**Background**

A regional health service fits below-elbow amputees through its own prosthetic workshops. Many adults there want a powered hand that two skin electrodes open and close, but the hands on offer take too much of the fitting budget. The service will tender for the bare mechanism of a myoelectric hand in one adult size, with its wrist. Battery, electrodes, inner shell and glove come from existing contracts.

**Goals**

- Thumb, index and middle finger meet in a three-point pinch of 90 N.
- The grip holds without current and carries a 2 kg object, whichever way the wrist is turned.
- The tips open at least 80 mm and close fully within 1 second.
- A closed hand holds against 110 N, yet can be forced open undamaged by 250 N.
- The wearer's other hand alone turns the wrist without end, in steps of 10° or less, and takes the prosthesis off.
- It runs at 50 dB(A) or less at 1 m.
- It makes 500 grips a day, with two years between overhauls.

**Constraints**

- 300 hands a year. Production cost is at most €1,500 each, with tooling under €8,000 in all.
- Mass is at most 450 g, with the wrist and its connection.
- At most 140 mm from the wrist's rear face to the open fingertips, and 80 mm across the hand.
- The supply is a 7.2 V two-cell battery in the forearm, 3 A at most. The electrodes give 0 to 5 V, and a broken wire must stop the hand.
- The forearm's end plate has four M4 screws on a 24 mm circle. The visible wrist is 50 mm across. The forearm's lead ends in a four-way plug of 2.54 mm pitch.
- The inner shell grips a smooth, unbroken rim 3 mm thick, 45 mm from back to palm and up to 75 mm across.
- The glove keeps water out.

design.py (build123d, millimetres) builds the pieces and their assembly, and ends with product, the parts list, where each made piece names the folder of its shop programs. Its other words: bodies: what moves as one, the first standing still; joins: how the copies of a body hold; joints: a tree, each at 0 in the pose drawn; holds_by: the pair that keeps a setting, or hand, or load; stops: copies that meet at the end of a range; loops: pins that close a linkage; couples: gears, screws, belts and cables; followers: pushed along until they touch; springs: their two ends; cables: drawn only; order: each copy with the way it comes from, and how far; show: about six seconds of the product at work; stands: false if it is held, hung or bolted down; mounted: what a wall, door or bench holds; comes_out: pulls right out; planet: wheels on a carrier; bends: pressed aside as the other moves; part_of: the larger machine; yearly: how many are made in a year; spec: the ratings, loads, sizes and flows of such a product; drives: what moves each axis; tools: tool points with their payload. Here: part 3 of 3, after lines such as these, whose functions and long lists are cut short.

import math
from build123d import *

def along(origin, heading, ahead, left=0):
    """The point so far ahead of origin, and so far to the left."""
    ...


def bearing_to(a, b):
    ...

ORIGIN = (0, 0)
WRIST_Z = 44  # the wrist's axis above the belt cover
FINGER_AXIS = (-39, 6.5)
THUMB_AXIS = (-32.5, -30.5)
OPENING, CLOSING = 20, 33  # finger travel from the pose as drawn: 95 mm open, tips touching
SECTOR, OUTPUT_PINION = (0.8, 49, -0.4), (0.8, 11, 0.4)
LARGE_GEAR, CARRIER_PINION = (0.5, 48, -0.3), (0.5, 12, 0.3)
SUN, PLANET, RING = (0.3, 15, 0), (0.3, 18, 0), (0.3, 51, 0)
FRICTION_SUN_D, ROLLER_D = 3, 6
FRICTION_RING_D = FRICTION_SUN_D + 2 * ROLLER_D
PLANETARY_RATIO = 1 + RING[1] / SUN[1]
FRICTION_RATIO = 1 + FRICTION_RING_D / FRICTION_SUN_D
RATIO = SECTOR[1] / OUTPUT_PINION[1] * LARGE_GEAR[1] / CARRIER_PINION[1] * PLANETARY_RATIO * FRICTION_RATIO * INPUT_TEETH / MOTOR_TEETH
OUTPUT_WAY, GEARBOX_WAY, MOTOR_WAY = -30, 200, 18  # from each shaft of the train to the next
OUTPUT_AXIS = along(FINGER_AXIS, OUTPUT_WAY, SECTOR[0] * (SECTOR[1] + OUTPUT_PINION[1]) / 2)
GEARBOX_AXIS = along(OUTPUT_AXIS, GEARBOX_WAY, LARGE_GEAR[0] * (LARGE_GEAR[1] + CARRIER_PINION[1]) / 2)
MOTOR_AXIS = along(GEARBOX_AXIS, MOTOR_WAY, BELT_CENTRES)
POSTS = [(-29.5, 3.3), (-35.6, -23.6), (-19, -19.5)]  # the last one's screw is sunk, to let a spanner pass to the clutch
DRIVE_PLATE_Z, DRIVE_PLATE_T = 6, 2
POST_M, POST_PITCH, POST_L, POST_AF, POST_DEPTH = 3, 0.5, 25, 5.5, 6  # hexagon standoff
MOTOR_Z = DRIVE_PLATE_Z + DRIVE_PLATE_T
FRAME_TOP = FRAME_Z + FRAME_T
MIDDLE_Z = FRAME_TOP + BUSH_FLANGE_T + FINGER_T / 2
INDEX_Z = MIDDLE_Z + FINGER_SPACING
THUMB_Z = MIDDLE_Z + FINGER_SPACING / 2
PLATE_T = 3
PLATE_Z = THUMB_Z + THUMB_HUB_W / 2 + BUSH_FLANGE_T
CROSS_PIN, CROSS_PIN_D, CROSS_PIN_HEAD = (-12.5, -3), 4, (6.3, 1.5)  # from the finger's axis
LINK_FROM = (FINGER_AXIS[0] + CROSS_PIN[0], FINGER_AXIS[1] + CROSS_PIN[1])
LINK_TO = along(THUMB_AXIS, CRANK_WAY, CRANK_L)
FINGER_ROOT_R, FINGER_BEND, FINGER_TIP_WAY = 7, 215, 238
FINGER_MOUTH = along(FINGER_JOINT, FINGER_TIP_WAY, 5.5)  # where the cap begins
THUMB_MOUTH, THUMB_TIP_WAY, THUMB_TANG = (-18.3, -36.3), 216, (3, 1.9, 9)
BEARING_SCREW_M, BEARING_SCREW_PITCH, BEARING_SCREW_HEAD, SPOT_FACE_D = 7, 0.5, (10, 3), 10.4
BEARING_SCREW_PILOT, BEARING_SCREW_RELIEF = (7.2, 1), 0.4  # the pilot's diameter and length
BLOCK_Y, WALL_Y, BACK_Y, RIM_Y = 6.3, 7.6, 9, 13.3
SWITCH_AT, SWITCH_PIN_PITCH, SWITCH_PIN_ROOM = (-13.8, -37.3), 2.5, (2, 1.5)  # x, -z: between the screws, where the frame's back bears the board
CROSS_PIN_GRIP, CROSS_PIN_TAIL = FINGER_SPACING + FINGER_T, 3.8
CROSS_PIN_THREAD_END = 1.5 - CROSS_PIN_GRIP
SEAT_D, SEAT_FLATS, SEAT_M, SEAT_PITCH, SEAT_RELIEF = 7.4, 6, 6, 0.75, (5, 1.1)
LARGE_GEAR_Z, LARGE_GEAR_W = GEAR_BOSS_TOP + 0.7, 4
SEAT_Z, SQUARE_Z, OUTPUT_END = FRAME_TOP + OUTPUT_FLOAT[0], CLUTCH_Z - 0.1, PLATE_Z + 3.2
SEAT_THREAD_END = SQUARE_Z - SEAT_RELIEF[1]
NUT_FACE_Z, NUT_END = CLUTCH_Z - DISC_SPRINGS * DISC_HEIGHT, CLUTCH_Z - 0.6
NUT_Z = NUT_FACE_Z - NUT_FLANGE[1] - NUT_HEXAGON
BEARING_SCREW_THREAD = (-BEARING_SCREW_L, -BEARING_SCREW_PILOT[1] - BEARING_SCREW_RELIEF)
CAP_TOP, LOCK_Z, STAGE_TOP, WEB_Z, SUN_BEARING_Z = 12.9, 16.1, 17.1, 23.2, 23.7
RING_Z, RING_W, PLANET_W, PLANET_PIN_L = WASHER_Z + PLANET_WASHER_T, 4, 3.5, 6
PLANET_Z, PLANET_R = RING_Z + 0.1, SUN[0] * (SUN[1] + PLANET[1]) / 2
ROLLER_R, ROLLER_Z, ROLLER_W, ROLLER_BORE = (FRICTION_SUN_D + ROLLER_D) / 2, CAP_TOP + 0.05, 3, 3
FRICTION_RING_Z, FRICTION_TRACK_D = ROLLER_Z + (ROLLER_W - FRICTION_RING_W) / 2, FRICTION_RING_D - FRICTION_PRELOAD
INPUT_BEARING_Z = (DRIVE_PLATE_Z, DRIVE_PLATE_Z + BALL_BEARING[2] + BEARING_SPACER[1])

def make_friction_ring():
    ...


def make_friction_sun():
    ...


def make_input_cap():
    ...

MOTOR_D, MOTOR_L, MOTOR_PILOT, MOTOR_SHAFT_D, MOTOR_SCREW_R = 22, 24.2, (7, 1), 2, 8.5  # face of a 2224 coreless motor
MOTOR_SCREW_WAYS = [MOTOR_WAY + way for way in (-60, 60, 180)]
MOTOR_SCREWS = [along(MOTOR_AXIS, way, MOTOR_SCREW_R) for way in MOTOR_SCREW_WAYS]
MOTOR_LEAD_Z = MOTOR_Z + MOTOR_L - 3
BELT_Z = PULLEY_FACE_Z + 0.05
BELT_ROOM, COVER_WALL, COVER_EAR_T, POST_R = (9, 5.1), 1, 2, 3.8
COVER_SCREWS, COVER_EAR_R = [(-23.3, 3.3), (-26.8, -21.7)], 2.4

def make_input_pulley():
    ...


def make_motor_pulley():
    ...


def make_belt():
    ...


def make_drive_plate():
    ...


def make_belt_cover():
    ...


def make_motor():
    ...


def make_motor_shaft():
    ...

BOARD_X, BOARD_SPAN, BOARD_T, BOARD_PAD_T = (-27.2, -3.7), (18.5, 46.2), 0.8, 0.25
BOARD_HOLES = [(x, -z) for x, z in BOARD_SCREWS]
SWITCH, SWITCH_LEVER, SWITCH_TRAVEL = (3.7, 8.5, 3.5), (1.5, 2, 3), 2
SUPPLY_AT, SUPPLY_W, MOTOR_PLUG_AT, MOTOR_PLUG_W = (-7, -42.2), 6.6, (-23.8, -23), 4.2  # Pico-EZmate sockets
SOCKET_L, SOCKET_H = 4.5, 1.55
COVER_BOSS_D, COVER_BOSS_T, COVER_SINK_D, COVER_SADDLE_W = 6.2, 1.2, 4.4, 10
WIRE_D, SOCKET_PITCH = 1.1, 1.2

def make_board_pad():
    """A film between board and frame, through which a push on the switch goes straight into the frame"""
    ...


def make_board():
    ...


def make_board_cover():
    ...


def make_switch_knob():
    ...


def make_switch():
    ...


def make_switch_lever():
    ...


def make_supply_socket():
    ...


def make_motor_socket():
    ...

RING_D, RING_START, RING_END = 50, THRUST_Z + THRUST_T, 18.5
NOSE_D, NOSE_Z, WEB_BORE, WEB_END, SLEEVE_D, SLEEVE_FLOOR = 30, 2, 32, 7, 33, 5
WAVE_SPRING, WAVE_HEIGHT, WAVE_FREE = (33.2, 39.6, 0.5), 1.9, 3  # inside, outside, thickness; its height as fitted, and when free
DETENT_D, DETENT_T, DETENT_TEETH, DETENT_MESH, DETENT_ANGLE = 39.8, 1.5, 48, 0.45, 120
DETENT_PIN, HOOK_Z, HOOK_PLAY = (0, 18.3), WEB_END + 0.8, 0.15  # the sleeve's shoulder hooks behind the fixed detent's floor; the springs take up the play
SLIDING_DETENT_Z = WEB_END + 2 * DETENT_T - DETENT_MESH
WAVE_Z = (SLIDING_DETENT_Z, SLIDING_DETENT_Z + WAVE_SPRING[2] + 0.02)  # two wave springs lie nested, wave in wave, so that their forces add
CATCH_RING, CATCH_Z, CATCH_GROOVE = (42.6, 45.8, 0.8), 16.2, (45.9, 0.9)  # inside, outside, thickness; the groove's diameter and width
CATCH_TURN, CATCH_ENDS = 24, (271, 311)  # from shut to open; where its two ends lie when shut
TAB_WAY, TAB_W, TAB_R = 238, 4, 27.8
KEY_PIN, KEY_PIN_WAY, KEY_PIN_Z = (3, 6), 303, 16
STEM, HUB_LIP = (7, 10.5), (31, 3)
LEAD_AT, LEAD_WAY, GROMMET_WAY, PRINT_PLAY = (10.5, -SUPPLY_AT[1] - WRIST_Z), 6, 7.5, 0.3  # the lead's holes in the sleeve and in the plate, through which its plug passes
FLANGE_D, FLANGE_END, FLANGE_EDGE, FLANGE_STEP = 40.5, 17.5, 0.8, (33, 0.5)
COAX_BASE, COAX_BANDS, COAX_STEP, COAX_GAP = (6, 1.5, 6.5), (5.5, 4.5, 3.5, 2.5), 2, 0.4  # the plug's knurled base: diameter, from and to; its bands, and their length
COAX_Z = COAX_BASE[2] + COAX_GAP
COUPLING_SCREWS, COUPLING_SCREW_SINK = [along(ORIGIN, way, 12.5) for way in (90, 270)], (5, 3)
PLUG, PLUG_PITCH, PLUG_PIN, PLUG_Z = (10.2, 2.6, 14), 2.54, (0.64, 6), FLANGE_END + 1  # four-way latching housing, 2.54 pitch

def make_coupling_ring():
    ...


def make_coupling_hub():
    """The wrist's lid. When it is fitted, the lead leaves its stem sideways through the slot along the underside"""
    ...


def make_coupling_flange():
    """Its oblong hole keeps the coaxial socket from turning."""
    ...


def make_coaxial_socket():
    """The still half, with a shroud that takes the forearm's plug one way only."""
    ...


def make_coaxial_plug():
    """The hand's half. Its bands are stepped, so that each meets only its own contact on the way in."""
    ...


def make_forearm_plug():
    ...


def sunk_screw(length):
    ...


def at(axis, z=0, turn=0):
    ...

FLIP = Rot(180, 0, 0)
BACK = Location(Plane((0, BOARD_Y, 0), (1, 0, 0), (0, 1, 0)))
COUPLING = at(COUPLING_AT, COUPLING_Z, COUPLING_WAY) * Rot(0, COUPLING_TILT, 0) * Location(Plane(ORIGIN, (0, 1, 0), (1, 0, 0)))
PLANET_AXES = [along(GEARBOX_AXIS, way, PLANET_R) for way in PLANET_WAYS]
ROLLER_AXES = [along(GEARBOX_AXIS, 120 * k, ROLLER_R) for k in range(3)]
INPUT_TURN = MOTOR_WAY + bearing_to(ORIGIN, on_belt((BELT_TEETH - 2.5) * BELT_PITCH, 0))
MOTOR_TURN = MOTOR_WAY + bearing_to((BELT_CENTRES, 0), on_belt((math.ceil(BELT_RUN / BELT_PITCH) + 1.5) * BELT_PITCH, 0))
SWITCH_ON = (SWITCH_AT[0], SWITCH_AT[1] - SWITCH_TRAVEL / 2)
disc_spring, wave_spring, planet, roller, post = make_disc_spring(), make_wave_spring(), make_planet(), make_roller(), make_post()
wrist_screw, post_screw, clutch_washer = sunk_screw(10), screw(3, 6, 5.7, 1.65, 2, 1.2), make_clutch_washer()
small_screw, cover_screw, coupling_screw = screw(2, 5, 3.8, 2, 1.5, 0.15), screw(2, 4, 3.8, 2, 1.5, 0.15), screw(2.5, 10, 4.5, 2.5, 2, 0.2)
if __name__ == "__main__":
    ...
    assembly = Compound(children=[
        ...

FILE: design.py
        *[at(axis, ROLLER_Z) * roller for axis in ROLLER_AXES],  # Roller
        at(GEARBOX_AXIS, FRICTION_RING_Z) * make_friction_ring(),  # Friction ring-1
        at(GEARBOX_AXIS) * make_friction_sun(),  # Friction sun-1
        at(GEARBOX_AXIS) * make_input_cap(),  # Input cap-1
        at(GEARBOX_AXIS, 0, INPUT_TURN) * make_input_pulley(),  # Input pulley-1
        at(GEARBOX_AXIS, BELT_Z, MOTOR_WAY) * make_belt(),  # Belt-1
        at(MOTOR_AXIS, 0, MOTOR_TURN) * make_motor_pulley(),  # Motor pulley-1
        at(MOTOR_AXIS, MOTOR_Z) * make_motor(),  # Motor-1
        at(MOTOR_AXIS, MOTOR_Z, MOTOR_TURN) * make_motor_shaft(),  # Motor shaft-1
        *[at(place, DRIVE_PLATE_Z) * FLIP * small_screw for place in MOTOR_SCREWS],  # Motor screw
        at(ORIGIN, DRIVE_PLATE_Z) * make_drive_plate(),  # Drive plate-1
        *[at(place, MOTOR_Z) * post for place in POSTS],  # Post
        *[at(place, FRAME_TOP) * post_screw for place in POSTS[:-1]],  # Post screw
        *[at(place, DRIVE_PLATE_Z) * FLIP * post_screw for place in POSTS],  # Post screw
        at(POSTS[-1], FRAME_TOP - 0.04) * sunk_screw(8),  # Sunk post screw-1
        make_belt_cover(),  # Belt cover-1
        *[at(place, DRIVE_PLATE_Z - COVER_EAR_T) * FLIP * cover_screw for place in COVER_SCREWS],  # Cover screw
        BACK * Pos(0, 0, -BOARD_PAD_T) * make_board_pad(),  # Board pad-1
        BACK * make_board(),  # Board-1
        BACK * at(SWITCH_AT, BOARD_T) * make_switch(),  # Switch-1
        BACK * at(SWITCH_ON, BOARD_T) * make_switch_lever(),  # Switch lever-1
        BACK * at(SUPPLY_AT, BOARD_T) * make_supply_socket(),  # Supply socket-1
        BACK * at(MOTOR_PLUG_AT, BOARD_T, 180) * make_motor_socket(),  # Motor socket-1
        BACK * make_board_cover(),  # Board cover-1
        *[BACK * at(place, BOARD_T + COVER_BOSS_T) * small_screw for place in BOARD_HOLES],  # Board screw
        BACK * at(SWITCH_ON) * make_switch_knob(),  # Switch knob-1
        COUPLING * make_coupling_hub(),  # Coupling hub-1
        COUPLING * make_coupling_flange(),  # Coupling flange-1
        COUPLING * make_coupling_ring(),  # Coupling ring-1
        COUPLING * make_coaxial_socket(),  # Coaxial socket-1
        COUPLING * make_coaxial_plug(),  # Coaxial plug-1
        COUPLING * Pos(0, 0, PLUG_Z) * make_forearm_plug(),  # Forearm plug-1
        *[COUPLING * at(place, FLANGE_END - COUPLING_SCREW_SINK[1]) * coupling_screw for place in COUPLING_SCREWS],  # Coupling screw
    ])


# ---------------------------------------------------------------- product

def made(name, material, finish, **more):
    return {name: {"folder": name.lower().replace(" ", "_"), "material": material, "finish": finish, **more}}


def bought(name, what, **more):
    return {name: {"bought": what, **more}}


def thread(male, d, pitch, start, end):
    return {"male": male, "d": d, "pitch": pitch, "from": list(start), "to": list(end)}


def copies(name, *numbers):
    return [f"{name}-{number}" for number in numbers]


def hinge(name, on, moves, axis, z, **more):
    return {"name": name, "type": "hinge", "on": on, "moves": moves, "at": [*axis, z], "axis": [0, 0, 1], **more}


def put(names, way=None, travel=0, **more):
    names = [names] if isinstance(names, str) else names
    return {"put": names, "from": list(way), "travel": travel, **more} if way else {"put": names, **more}


def pinched(cap, axis, tip, z, newtons, side):
    """The grasped thing's push on a cap, square to its digit's radius."""
    return {"on": cap, "newtons": newtons, "at": [*tip, z], "way": [*along(ORIGIN, bearing_to(axis, tip), 0, side), 0]}


def on_coupling(x, y, z):
    return list((COUPLING * Pos(x, y, z)).position)


def plug_exit(way):
    return [on_coupling((way - 1.5) * PLUG_PITCH, 0, PLUG_Z + PLUG[2] + out) for out in (0, 2)]


def lead(d, finish, body, *points):
    """A cable through points, each heading from the one before it to the one after."""
    ways = [(Vector(points[min(k + 1, len(points) - 1)]) - Vector(points[max(k - 1, 0)])).normalized() for k in range(len(points))]
    bodies = [body] * len(points) if isinstance(body, str) else body
    return {"d": d, "finish": finish, "through": [[on, list(point), list(way)] for on, point, way in zip(bodies, points, ways)]}


GOLD, RUBBER_GREY, SKIN, WHITE, BLACK = "#d9ae32 anodised aluminium", "#77776e rubber", "#e0b9a0", "white plastic", "black plastic"
ALUMINIUM, STRONG_ALUMINIUM, SHEET_ALUMINIUM = "aluminium 6061-T6", "aluminium 7075-T6", "aluminium 5052-H32"
ALLOY_STEEL, CASE_STEEL, BEARING_STEEL, STAINLESS, BRONZE, ACETAL = "alloy steel 42CrMo4", "case-hardening steel 16MnCr5", "bearing steel 100Cr6", "stainless steel 303", "phosphor bronze", "acetal (POM)"
PIVOT_STEEL = "stainless steel 420"  # bar as sold, hardened and tempered
MOTOR = "coreless DC motor 2224 with two preloaded ball bearings, 8 N radial, shaft with flat, 7.2 V, 6 W, 9900 rpm, 25 mNm and 3.6 A at stall"
MOTOR_RATED, MOTOR_PEAK, MOTOR_RPM, EFFICIENCY = 0.0067, 0.0204, 9400, 0.65  # N m at 1 A and at 3 A; its speed with the train running free; of the whole train
SLIDE_SWITCH = "slide switch SPDT 12 V 0.3 A, 8.5 x 3.7, 2 mm travel, lever 3"
COAX = "pluggable coaxial rotary wrist connector, four stepped bands, 12 V 4 A, 8 N to part: plug with flying leads, socket with a keyed latching header"
TOP, BELOW, FRONT, REAR, BEHIND = (0, 0, 1), (0, 0, -1), (-1, 0, 0), (1, 0, 0), (0, 1, 0)
COUPLING_AXIS = list(Vector(on_coupling(0, 0, 1)) - Vector(on_coupling(0, 0, 0)))
FINGER_TIP = along(FINGER_AXIS, 0, *along(FINGER_MOUTH, FINGER_TIP_WAY, 6))
THUMB_TIP = along(THUMB_AXIS, 0, *along(THUMB_MOUTH, THUMB_TIP_WAY, 7))
PINCH = 90  # N between the thumb and the two fingers
SUPPLY_Z, MOTOR_PLUG_Z = -SUPPLY_AT[1], -MOTOR_PLUG_AT[1]
MOTOR_LEAD = [(MOTOR_PLUG_AT[0] - SOCKET_L / 2, 11, MOTOR_PLUG_Z), (-30, 11, MOTOR_PLUG_Z), (-36, 10, 24), (-43, 4, 26), (-47, -7.5, 28), (-46.5, -13, 28.5), (-42.5, -18.5, 29), (-40, -25.2, 29),
              (-34.5, -28, 29), (-28, -25.5, 29), (-19, -23.6, MOTOR_LEAD_Z), (-13.5, -22, MOTOR_LEAD_Z), (MOTOR_AXIS[0], -18, MOTOR_LEAD_Z), (MOTOR_AXIS[0], MOTOR_AXIS[1] - MOTOR_D / 2 - 1.2, MOTOR_LEAD_Z)]
LEAD_RUN = [(0.3, LEAD_AT[0], SUPPLY_Z), (SLEEVE_FLOOR, LEAD_AT[0], SUPPLY_Z), (12, 8.6, SUPPLY_Z), (20, 6.8, 41.2), (34.5, 8, 39), (53, 9, 36), (65, 10.8, 33), (74.5, 12.4, 30), (83, 10.4, 27.3)]
LEAD_WIRES = [("#1d2266 plastic", -1, 1), ("#2e2160 plastic", 1, 1), ("#1d2266 plastic", -1, -1), ("#1d2266 plastic", 1, -1)]  # finish, and place in the bundle
WIRES = [  # ground, close, supply and open, on their way to the forearm's battery and electrodes
    ("black plastic", (139, -18, 14.5), (147, -13.5, 12), (155, -10.5, 10), (170, -13, 7), (186, -18.6, 3)),
    ("#1f6a4c plastic", (139.5, -15.5, 13.5), (148, -11.2, 10.5), (157, -7.9, 8.5), (170, -7.8, 5.5), (186, -15.6, 1.5)),
    ("#b3202c plastic", (141, -13, 14.5), (150.4, -9, 12), (161, -5.8, 10), (173, -8.4, 7), (186, -16.6, 3)),
    ("#2a4fb0 plastic", (141, -10.3, 15), (149.4, -6.6, 12.5), (159, -4.1, 10), (171, -6.5, 7), (186, -14.6, 3))]

product = {
    "name": "Myoelectric three-point hand",
    "yearly": 300,
    "pieces": {
        **made("Frame", ALUMINIUM, GOLD),
        **made("Side plate", SHEET_ALUMINIUM, GOLD, threads=[thread(False, BEARING_SCREW_M, BEARING_SCREW_PITCH, (*OUTPUT_AXIS, PLATE_Z), (*OUTPUT_AXIS, PLATE_Z + PLATE_T - BEARING_SCREW_PILOT[1] - 0.1))]),
        **made("Finger", STRONG_ALUMINIUM, GOLD),
        **made("Thumb", STRONG_ALUMINIUM, GOLD),
        **made("Finger spacer", STRONG_ALUMINIUM, GOLD),
        **made("Finger cap", "rubber NBR", RUBBER_GREY),
        **made("Thumb cap", "rubber NBR", RUBBER_GREY),
        **made("Finger axle", PIVOT_STEEL, "stainless steel"),
        **made("Thumb axle", PIVOT_STEEL, "stainless steel"),
        **made("Cross pin", PIVOT_STEEL, "stainless steel", threads=[thread(True, CROSS_PIN_D, 0.7, (0, 0, CROSS_PIN_THREAD_END), (0, 0, -CROSS_PIN_GRIP - CROSS_PIN_TAIL))]),
        **made("Pivot bush", BRONZE, "bronze"),
        **made("Link bush", BRONZE, "bronze"),
        **made("Link", "stainless steel 420", "stainless steel"),

        **made("Sector gear", CASE_STEEL, "blackened steel"),
        **made("Output pinion", CASE_STEEL, "steel", threads=[thread(True, SEAT_M, SEAT_PITCH, (0, 0, SEAT_Z), (0, 0, SEAT_THREAD_END))]),
        **made("Large gear", CASE_STEEL, "steel"),
        **made("Clutch washer", BRONZE, "bronze"),
        **made("Clutch plate", "spring steel", "steel"),
        **made("Stop washer", "spring steel", "steel"),
        **made("Clutch nut", ALLOY_STEEL, "steel", threads=[thread(False, SEAT_M, SEAT_PITCH, (0, 0, NUT_Z), (0, 0, NUT_END))]),
        **made("Bearing screw", BRONZE, "nickel", threads=[thread(True, BEARING_SCREW_M, BEARING_SCREW_PITCH, *[(0, 0, z) for z in BEARING_SCREW_THREAD[::-1]])]),
        **made("Carrier pinion", CASE_STEEL, "steel"),
        **made("Carrier bush", BRONZE, "bronze"),
        **made("Planet carrier", ALLOY_STEEL, "steel"),
        **made("Planet", BRONZE, "bronze"),
        **made("Ring gear", ALLOY_STEEL, "steel"),
        **made("Sun pinion", ALLOY_STEEL, "steel"),
        **made("Planet washer", "spring steel", "steel"),
        **made("Lock housing", CASE_STEEL, "blackened steel"),
        **made("Lock output", ALLOY_STEEL, "steel"),
        **made("Lock spring", "spring steel", "steel", flexible=True),
        **made("Roller carrier", BRONZE, "bronze"),
        **made("Roller", BEARING_STEEL, "steel"),
        **made("Friction ring", BEARING_STEEL, "steel"),
        **made("Friction sun", BEARING_STEEL, "steel"),
        **made("Bearing spacer", STAINLESS, "stainless steel"),
        **made("Input cap", ALUMINIUM, "aluminium"),
        **made("Input pulley", ALUMINIUM, "aluminium"),
        **made("Motor pulley", ALUMINIUM, "aluminium"),
        **made("Drive plate", SHEET_ALUMINIUM, "aluminium"),
        **made("Belt cover", "PA12", BLACK),
        **made("Board", "FR4", "green"),
        **made("Board pad", "PET", "clear"),
        **made("Board cover", "PA12", BLACK),
        **made("Switch knob", "PA12", BLACK),
        **made("Wrist plate", ALUMINIUM, GOLD),
        **made("Thrust washer", ACETAL, f"{SKIN} plastic"),
        **made("Wrist ring", ALUMINIUM, f"{SKIN} paint"),
        **made("Wrist sleeve", ALUMINIUM, "black anodised aluminium"),
        **made("Fixed detent", BRONZE, "bronze"),
        **made("Sliding detent", STAINLESS, "stainless steel"),
        **made("Catch ring", "stainless spring steel 301", "stainless steel", flexible=True),
        **made("Catch slider", "PA12", BLACK),
        **made("Grommet", "PA12", BLACK),
        **made("Lead spool", "PA12", BLACK),
        **made("Coupling ring", STRONG_ALUMINIUM, "polished aluminium"),
        **made("Coupling hub", ACETAL, WHITE),
        **made("Coupling flange", ACETAL, WHITE),
        **bought("Motor", MOTOR, finish="steel", material="steel", grams=45.3, threads=[thread(False, 2, 0.4, (*place, 0), (*place, 3.7)) for place in (along(ORIGIN, way, MOTOR_SCREW_R) for way in MOTOR_SCREW_WAYS)]),
        **bought("Motor shaft", MOTOR, finish="steel", material="steel", grams=0.7),
        **bought("Belt", "timing belt 2GT, 80 long, 3 wide", finish="black rubber", material="rubber", grams=0.3, flexible=True),
        **bought("Bearing outer ring", "BEARING 683"),
        **bought("Bearing inner ring", "BEARING 683"),
        **bought("Output bush", "flanged plain bush 4 x 5.5 x 3, flange 9.5, plastic", finish="dark grey plastic", material="plastic", grams=0.1),
        **bought("Disc spring", "disc spring DIN 2093 A, 16 x 8.2 x 0.9, 1010 N", finish="blackened steel", material="spring steel", grams=1.05),
        **bought("Wave spring", f"wave spring washer for bearing 6203, 39.6 x 33.2 x 0.5, {WAVE_FREE} mm free, 70 N", finish="steel", material="spring steel", grams=1.44, flexible=True),
        **bought("Cross pin nut", "ISO4032 M4"),
        **bought("Post", "female-female hexagon standoff M3 x 25, 5.5 across flats, brass", finish="brass", material="brass", grams=4.9,
                 threads=[thread(False, POST_M, POST_PITCH, (0, 0, 0), (0, 0, POST_DEPTH)), thread(False, POST_M, POST_PITCH, (0, 0, POST_L), (0, 0, POST_L - POST_DEPTH))]),
        **bought("Pivot screw", "slotted pan head screw DIN 85 M3x6, stainless", finish="stainless steel", material="stainless steel", grams=0.65, threads=[thread(True, 3, 0.5, (0, 0, 0), (0, 0, -6))]),
        **bought("Wrist screw", "ISO10642 M3x10"),
        **bought("Post screw", "ISO7380 M3x6"),
        **bought("Sunk post screw", "ISO10642 M3x8"),
        **bought("Lid screw", "ISO4762 M2x10"),
        **bought("Motor screw", "ISO4762 M2x5"),
        **bought("Board screw", "ISO4762 M2x5"),
        **bought("Cover screw", "ISO4762 M2x4"),
        **bought("Coupling screw", "ISO4762 M2.5x10"),
        **bought("Key pin", "ISO2338 3x6"),
        **bought("Dowel", "ISO2338 2x4"),
        **bought("Planet pin", "ISO2338 2x6"),
        **bought("Link pin", "ISO2338 4x8"),
        **bought("Switch", SLIDE_SWITCH, finish="steel", material="steel", grams=0.24),
        **bought("Switch lever", SLIDE_SWITCH, finish=BLACK, material="plastic", grams=0.04),
        **bought("Supply socket", "wire-to-board socket with keyed plug, Pico-EZmate, 4 ways, 3 A", finish="ivory plastic", material="plastic", grams=0.08),
        **bought("Motor socket", "wire-to-board socket with keyed plug, Pico-EZmate, 2 ways, 3 A", finish="ivory plastic", material="plastic", grams=0.05),
        **bought("Coaxial socket", COAX, finish=BLACK, material="plastic", grams=3.5),
        **bought("Coaxial plug", COAX, finish=BLACK, material="brass", grams=1.3),
        **bought("Forearm plug", "keyed latching crimp housing with contacts, 4 ways, 2.54 pitch, 3 A", finish=BLACK, material="plastic", grams=0.6),
    },
    "bodies": {
        # The coupling lies detached. In use its ring is keyed and latched in the wrist ring, and its hub is screwed to the palm's spool by the lid screws
        "base": ["Wrist ring-1", "Fixed detent-1", "Dowel-1", "Thrust washer-1", "Key pin-1"],
        "catch": ["Catch ring-1", "Catch slider-1"],
        "stem": ["Coupling hub-1", "Coaxial plug-1"],
        "palm": ["Frame-1", "Side plate-1", "Wrist plate-1", "Grommet-1", "Wrist sleeve-1", *copies("Wave spring", 1, 2), *copies("Wrist screw", 1, 2, 3, 4), "Lead spool-1", *copies("Lid screw", 1, 2),
                 "Finger axle-1", "Thumb axle-1", *copies("Pivot screw", 1, 2, 3, 4),
                 "Output bush-1", "Bearing screw-1", "Carrier bush-1", "Ring gear-1", "Planet washer-1", "Lock housing-1", "Dowel-2", *copies("Bearing outer ring", 1, 2, 3), "Friction ring-1", "Input cap-1",
                 "Belt-1", "Motor-1", *copies("Motor screw", 1, 2, 3), "Drive plate-1", *copies("Post", 1, 2, 3), *copies("Post screw", 1, 2, 3, 4, 5), "Sunk post screw-1", "Belt cover-1", *copies("Cover screw", 1, 2),
                 "Board pad-1", "Board-1", "Switch-1", "Supply socket-1", "Motor socket-1", "Board cover-1", *copies("Board screw", 1, 2)],
        "detent": ["Sliding detent-1"],
        "fingers": [*copies("Finger", 1, 2), *copies("Finger cap", 1, 2), "Finger spacer-1", "Sector gear-1", *copies("Pivot bush", 1, 2), "Cross pin-1", "Cross pin nut-1", "Link bush-1"],
        "link": ["Link-1"],
        "thumb": ["Thumb-1", "Thumb cap-1", *copies("Pivot bush", 3, 4), "Link pin-1"],
        "output": ["Output pinion-1", "Clutch plate-1", *copies("Clutch washer", 1, 2), "Stop washer-1", "Large gear-1", *copies("Disc spring", 1, 2, 3), "Clutch nut-1"],
        "carrier": ["Carrier pinion-1", "Planet carrier-1", *copies("Planet pin", 1, 2, 3)],
        **{f"planet {k}": [f"Planet-{k}"] for k in (1, 2, 3)},
        "lock": ["Sun pinion-1", "Lock output-1", "Lock spring-1", "Roller carrier-1", "Bearing inner ring-1"],
        **{f"roller {k}": [f"Roller-{k}"] for k in (1, 2, 3)},
        "input": ["Friction sun-1", "Input pulley-1", *copies("Bearing inner ring", 2, 3), "Bearing spacer-1"],
        "rotor": ["Motor shaft-1", "Motor pulley-1"],
        "slider": ["Switch lever-1", "Switch knob-1"],
    },
    # Every screw and nut is set with medium locking compound.
    "joins": [
        *[[piece, "Wrist ring-1", "press"] for piece in ("Fixed detent-1", "Dowel-1", "Key pin-1")],
        ["Catch slider-1", "Catch ring-1", "glue"],
        *[[piece, "Frame-1", "press"] for piece in ("Finger axle-1", "Thumb axle-1", "Output bush-1", "Carrier bush-1", "Dowel-2")],
        *[[f"Pivot bush-{k}", f"Finger-{k}", "press"] for k in (1, 2)],
        ["Pivot bush-1", "Finger spacer-1", "press"], ["Pivot bush-2", "Sector gear-1", "press"],
        *[[f"Finger cap-{k}", f"Finger-{k}", "glue"] for k in (1, 2)],
        *[[piece, "Thumb-1", "press"] for piece in (*copies("Pivot bush", 3, 4), "Link pin-1")],
        ["Thumb cap-1", "Thumb-1", "glue"],
        *[[piece, "Planet carrier-1", "press"] for piece in ("Carrier pinion-1", *copies("Planet pin", 1, 2, 3))],
        *[[piece, "Lock housing-1", "press"] for piece in ("Ring gear-1", "Input cap-1", "Bearing outer ring-1")],
        ["Lock output-1", "Sun pinion-1", "press"],
        *[[piece, "Friction sun-1", "press"] for piece in ("Input pulley-1", *copies("Bearing inner ring", 2, 3))],
        ["Motor pulley-1", "Motor shaft-1", "glue"],
        *[[piece, "Board-1", "solder"] for piece in ("Switch-1", "Supply socket-1", "Motor socket-1")],
        ["Switch knob-1", "Switch lever-1", "glue"],
        ["Coaxial plug-1", "Coupling hub-1", "press"],
        ["Forearm plug-1", "Coaxial socket-1", "snap"],
    ],
    "joints": [
        {"name": "wrist", "type": "hinge", "on": "base", "moves": "palm", "at": [(RING_START + HOOK_Z) / 2, 0, WRIST_Z], "axis": list(REAR), "holds_by": ["Sliding detent-1", "Fixed detent-1"]},
        {"name": "detent", "type": "slide", "on": "palm", "moves": "detent", "at": [SLIDING_DETENT_Z, 0, WRIST_Z], "axis": list(REAR), "range": [0, DETENT_MESH]},
        {"name": "catch", "type": "hinge", "on": "base", "moves": "catch", "at": [CATCH_Z + CATCH_GROOVE[1] / 2, 0, WRIST_Z], "axis": list(REAR), "range": [0, CATCH_TURN], "holds_by": ["Catch ring-1", "Wrist ring-1"]},
        {"name": "stem", "type": "turn-slide", "on": "base", "moves": "stem", "at": on_coupling(0, 0, COAX_Z), "axis": [-c for c in COUPLING_AXIS], "range": [0, 10], "comes_out": True,
         "holds_by": ["Coaxial plug-1", "Coaxial socket-1"]},
        hinge("grip", "palm", "fingers", FINGER_AXIS, THUMB_Z, range=[-OPENING, CLOSING]),
        hinge("link", "fingers", "link", LINK_FROM, THUMB_Z),
        hinge("thumb", "palm", "thumb", THUMB_AXIS, THUMB_Z),
        hinge("output", "palm", "output", OUTPUT_AXIS, LARGE_GEAR_Z),
        hinge("carrier", "palm", "carrier", GEARBOX_AXIS, FRAME_TOP),
        *[hinge(f"planet {k}", "carrier", f"planet {k}", axis, PLANET_Z + PLANET_W / 2) for k, axis in enumerate(PLANET_AXES, 1)],
        hinge("lock", "palm", "lock", GEARBOX_AXIS, SUN_BEARING_Z),
        *[hinge(f"roller {k}", "lock", f"roller {k}", axis, ROLLER_Z + ROLLER_W / 2) for k, axis in enumerate(ROLLER_AXES, 1)],
        hinge("input", "palm", "input", GEARBOX_AXIS, INPUT_BEARING_Z[1]),
        hinge("rotor", "palm", "rotor", MOTOR_AXIS, MOTOR_Z),
        {"name": "switch", "type": "slide", "on": "palm", "moves": "slider", "at": [SWITCH_ON[0], RIM_Y, -SWITCH_ON[1]], "axis": list(BELOW), "range": [0, SWITCH_TRAVEL], "holds_by": ["Switch lever-1", "Switch-1"]},
    ],
    "stops": [{"joint": "grip", "at": -OPENING, "between": ["Stop washer-1", "Frame-1"]}, *[{"joint": "catch", "at": end, "between": ["Catch ring-1", "Wrist ring-1"]} for end in (0, CATCH_TURN)]],
    "bends": [["Catch ring-1", "Wrist ring-1"]],
    "loops": [{"between": ["link", "thumb"], "at": [*LINK_TO, THUMB_Z], "axis": list(TOP)}],
    "couples": [
        {"follows": "output", "drive": "grip", "ratio": -SECTOR[1] / OUTPUT_PINION[1], "between": ["Output pinion-1", "Sector gear-1"]},
        {"follows": "carrier", "drive": "output", "ratio": -LARGE_GEAR[1] / CARRIER_PINION[1], "between": ["Carrier pinion-1", "Large gear-1"]},
        {"follows": "lock", "drive": "carrier", "ratio": PLANETARY_RATIO, "between": ["Sun pinion-1", "Planet-1"], "planet": True},
        *[{"follows": f"planet {k}", "drive": "lock", "ratio": -RING[1] / PLANET[1] / PLANETARY_RATIO, "between": [f"Planet-{k}", "Sun pinion-1"], "planet": True} for k in (1, 2, 3)],
        *[{"follows": f"roller {k}", "drive": "lock", "ratio": -FRICTION_RING_D / ROLLER_D, "between": [f"Roller-{k}", "Friction ring-1"], "friction": True, "planet": True} for k in (1, 2, 3)],
        {"follows": "input", "drive": "roller 1", "ratio": -FRICTION_RATIO * ROLLER_D / FRICTION_RING_D, "between": ["Friction sun-1", "Roller-1"], "friction": True, "planet": True},
        {"follows": "rotor", "drive": "input", "between": ["Motor pulley-1", "Input pulley-1"], "belt": "Belt-1"},
    ],
    "followers": [{"joint": "detent", "between": ["Sliding detent-1", "Fixed detent-1"], "toward": -1}],
    "springs": [{"copy": f"Wave spring-{k}", "from": ["palm", [z + WAVE_HEIGHT, 0, WRIST_Z]], "to": ["detent", [z, 0, WRIST_Z]]} for k, z in enumerate(WAVE_Z, 1)],
    "drives": [{"joint": "grip", "by": ["Motor-1", "Motor shaft-1"], "rated": round(MOTOR_RATED * RATIO * EFFICIENCY, 1), "peak": round(MOTOR_PEAK * RATIO * EFFICIENCY, 1),
                "speed": round(6 * MOTOR_RPM / RATIO), "brake": True}],  # the brake is the reverse lock, which the motor's own turning frees
    "tools": [{"on": "Finger cap-2", "at": [*FINGER_TIP, INDEX_Z], "payload_kg": 2}],
    # Supply: 7.2 V, 3 A at most, from the forearm's two-cell battery through the forearm plug, the coaxial connector and the dark blue lead to J1
    #   and the resettable fuse F1. It holds the motor's rated 1 A, passes the 0.2 s of a grip, and trips within seconds of a lasting stall.
    #   The battery has its own protection; it is no part of the hand.
    #   The slide switch turns on two MOSFETs back to back: they break the supply, which stops the motor, and guard against a reversed battery.
    # Logic: 5 V, 10 mA, from the board's regulator.
    # Motor: the bridge Q3 to Q6, 10 A, through J2 and the two blue leads. The controller reads the shunt, limits the current to 3 A,
    #   stops at stall and on a low battery, and times the stroke, so that the fingers slow before the opening stop. If it hangs, its watchdog frees the bridge.
    #   When a signal ends it sets both inputs high, which turns on only the low sides: the shorted motor stops within 1 mm at the tips.
    # Open and close electrodes: 0 to 5 V, through the same plug, connector and lead to two clamped and filtered inputs, which are pulled down: an open wire reads as stop.
    # Brake: the reverse lock needs no current. There is no encoder.
    "cables": [
        *[lead(WIRE_D, finish, ["palm"] * 4 + ["base"] * 6 + ["stem"] * 2, (SUPPLY_AT[0] + SOCKET_L / 2, 11, SUPPLY_Z + (1.5 - k) * SOCKET_PITCH),
               *[(x, y + across * SOCKET_PITCH / 2, z + up * SOCKET_PITCH / 2) for x, y, z in LEAD_RUN],
               *[on_coupling(across * SOCKET_PITCH / 2, up * SOCKET_PITCH / 2, z) for z in (-STEM[1], COAX_BASE[1])]) for k, (finish, across, up) in enumerate(LEAD_WIRES)],
        *[lead(WIRE_D, "#1f5fc0 plastic", "palm", *[(x, y, z + side * SOCKET_PITCH / 2) for x, y, z in MOTOR_LEAD]) for side in (-1, 1)],
        *[lead(1.2, finish, "base", *plug_exit(k), *way) for k, (finish, *way) in enumerate(WIRES)],
        lead(3, "black rubber", "base", *plug_exit(0), WIRES[0][1]),  # heat-shrink sleeve on the ground wire
    ],
    "order": [
        put("Frame-1"),
        put(["Finger axle-1", "Thumb axle-1", "Output bush-1", "Carrier bush-1"], TOP, 35),
        put(["Dowel-2", *copies("Pivot screw", 3, 4)], BELOW, 10),
        put("Carrier pinion-1", TOP, 25),
        # From here to the belt cover the frame lies upside down, so that the planets rest on their carrier
        {"group": "carrier", "steps": [put("Planet carrier-1"), put(copies("Planet pin", 1, 2, 3), BELOW, 8)]},
        put("@carrier", BELOW, 10),
        put(copies("Planet", 1, 2, 3), BELOW, 8),
        put(copies("Post", 1, 2, 3), BELOW, 10),
        put([*copies("Post screw", 1, 2), "Sunk post screw-1"], TOP, 20),
        {"group": "lock", "steps": [
            put("Lock housing-1"), put(["Bearing outer ring-1", "Bearing inner ring-1"], TOP, 14), put("Planet washer-1", TOP, 12), put("Ring gear-1", TOP, 12), put("Sun pinion-1", TOP, 20),
            put("Lock spring-1", BELOW, 18), put("Lock output-1", BELOW, 18)]},
        {"group": "drive", "steps": [  # the friction sun stands on its tip while its bearings and pulley are pressed on
            put("Friction sun-1"), put(["Bearing outer ring-3", "Bearing inner ring-3"], BELOW, 14), put("Bearing spacer-1", BELOW, 10), put("Input cap-1", BELOW, 14),
            put(["Bearing outer ring-2", "Bearing inner ring-2"], BELOW, 10), put("Drive plate-1", BELOW, 10), put("Input pulley-1", BELOW, 8),
            # Upright and in the open, a three-jaw chuck springs the ring while the rollers drop in. The stage must hold 60 N mm at the sun before the housing shuts it
            put("Friction ring-1", TOP, 6), put(copies("Roller", 1, 2, 3), TOP, 6), put("Roller carrier-1", TOP, 6), put("@lock", TOP, 18),
            put(["Motor-1", "Motor shaft-1"], TOP, 10), put(copies("Motor screw", 1, 2, 3), BELOW, 8), put("Motor pulley-1", BELOW, 8)]},
        put("@drive", BELOW, 35),  # turning the pulley brings the teeth into mesh
        put(copies("Post screw", 3, 4, 5), BELOW, 12),
        put("Belt-1", in_place="wound"),  # a closed belt, hooked over the pulleys with the motor slid in; the motor is drawn out with 6 N, of the 8 that its ball bearings bear, and screwed tight
        put("Belt cover-1", BELOW, 10),
        put(copies("Cover screw", 1, 2), BELOW, 10),
        {"group": "clutch", "steps": [
            put("Output pinion-1"), *[put(piece, BELOW, 20) for piece in ("Clutch plate-1", "Clutch washer-1", "Large gear-1", "Clutch washer-2", "Stop washer-1", *copies("Disc spring", 1, 2, 3), "Clutch nut-1")]]},
        put("@clutch", TOP, 35),
        {"group": "thumb", "steps": [
            put("Thumb-1"), put("Pivot bush-3", BELOW, 10), put("Pivot bush-4", TOP, 10), put("Thumb cap-1", (*along(ORIGIN, THUMB_TIP_WAY, 1), 0), 14),
            put("Link-1", (*along(ORIGIN, 90, 1), 0), 14), put("Link pin-1", TOP, 12)]},
        {"group": "digits", "steps": [  # stacked on the cross pin, which clocks them before the bushes are pressed in; its nut is tightened once they are on their axle
            put("Cross pin-1"), *[put(piece, BELOW, 32) for piece in ("Finger-2", "Sector gear-1", "Link bush-1", "@thumb", "Finger spacer-1", "Finger-1")],
            put("Pivot bush-1", BELOW, 10), put("Pivot bush-2", TOP, 10), put("Cross pin nut-1", BELOW, 6), put(copies("Finger cap", 1, 2), (*along(ORIGIN, FINGER_TIP_WAY, 1), 0), 12)]},
        put("@digits", TOP, 35),
        put("Side plate-1", TOP, 22),
        put([*copies("Pivot screw", 1, 2), "Bearing screw-1"], TOP, 10),
        {"group": "coupling", "steps": [
            put("Coupling ring-1"), put("Coupling hub-1", [-c for c in COUPLING_AXIS], 10), put(["Coaxial socket-1", "Coaxial plug-1"], COUPLING_AXIS, 10),
            put("Coupling flange-1", COUPLING_AXIS, 18), put(copies("Coupling screw", 1, 2), COUPLING_AXIS, 15), put("Forearm plug-1", COUPLING_AXIS, 10)]},
        put("@coupling", TOP, 10),
        {"group": "wrist", "steps": [  # a guide pin through the dowel's hole clocks the fixed detent by its notch while it is pressed in
            put("Wrist ring-1"), put("Fixed detent-1", REAR, 20), put("Dowel-1", FRONT, 6), put("Thrust washer-1", FRONT, 4), *[put(piece, REAR, 20) for piece in ("Sliding detent-1", *copies("Wave spring", 1, 2), "Wrist sleeve-1")],
            put("Catch ring-1", in_place="opened"),  # a split ring: its gap is pinched 12 mm narrower, and it springs open into its groove
            put("Key pin-1", (0, *along(ORIGIN, KEY_PIN_WAY, 1)), 8), put("Catch slider-1", (0, *along(ORIGIN, TAB_WAY, 1)), 5)]},
        # The lead's plug is passed through sleeve and plate, and the grommet is slipped on its wires; the cover goes on once it is plugged in
        put("Wrist plate-1", REAR, 5),
        put("Grommet-1", REAR, 5),
        put("@wrist", REAR, 6),
        put(copies("Wrist screw", 1, 2, 3, 4), REAR, 26),
        # The wires are laid into the spool's notch. After the trial on the bench they are wound on, and the lid screws go in again through the hub
        put("Lead spool-1", REAR, 16),
        put(copies("Lid screw", 1, 2), REAR, 20),
        put("Board pad-1", BEHIND, 8),
        {"group": "board", "steps": [put("Board-1"), put(["Switch-1", "Switch lever-1"], BEHIND, 6), put(["Supply socket-1", "Motor socket-1"], BEHIND, 4)]},
        put("@board", BEHIND, 10),
        put("Board cover-1", BEHIND, 12),
        put(copies("Board screw", 1, 2), BEHIND, 14),
        put("Switch knob-1", BEHIND, 6),
    ],
    "show": [
        {"move": {"grip": -OPENING}, "seconds": 0.6}, {"move": {"grip": CLOSING}, "seconds": 1.1}, {"move": {"wrist": 45}, "seconds": 1},
        {"move": {"wrist": 0}, "seconds": 1}, {"move": {"grip": -OPENING}, "seconds": 1.1}, {"move": {"grip": 0}, "seconds": 0.6}],
    "stands": False,
    "part_of": "myoelectric arm prosthesis",
    "mounted": ["Wrist ring-1"],  # the forearm holds it through the coupling's ring
    "spec": {
        "grams": 370,
        "volts": 7.2,
        "mates": [["Coupling ring-1", "PCD 24"]],
        "loads": [*[pinched(f"Finger cap-{k}", FINGER_AXIS, FINGER_TIP, z, PINCH / 2, -1) for k, z in ((1, MIDDLE_Z), (2, INDEX_Z))], pinched("Thumb cap-1", THUMB_AXIS, THUMB_TIP, THUMB_Z, PINCH, 1)],
    },
}
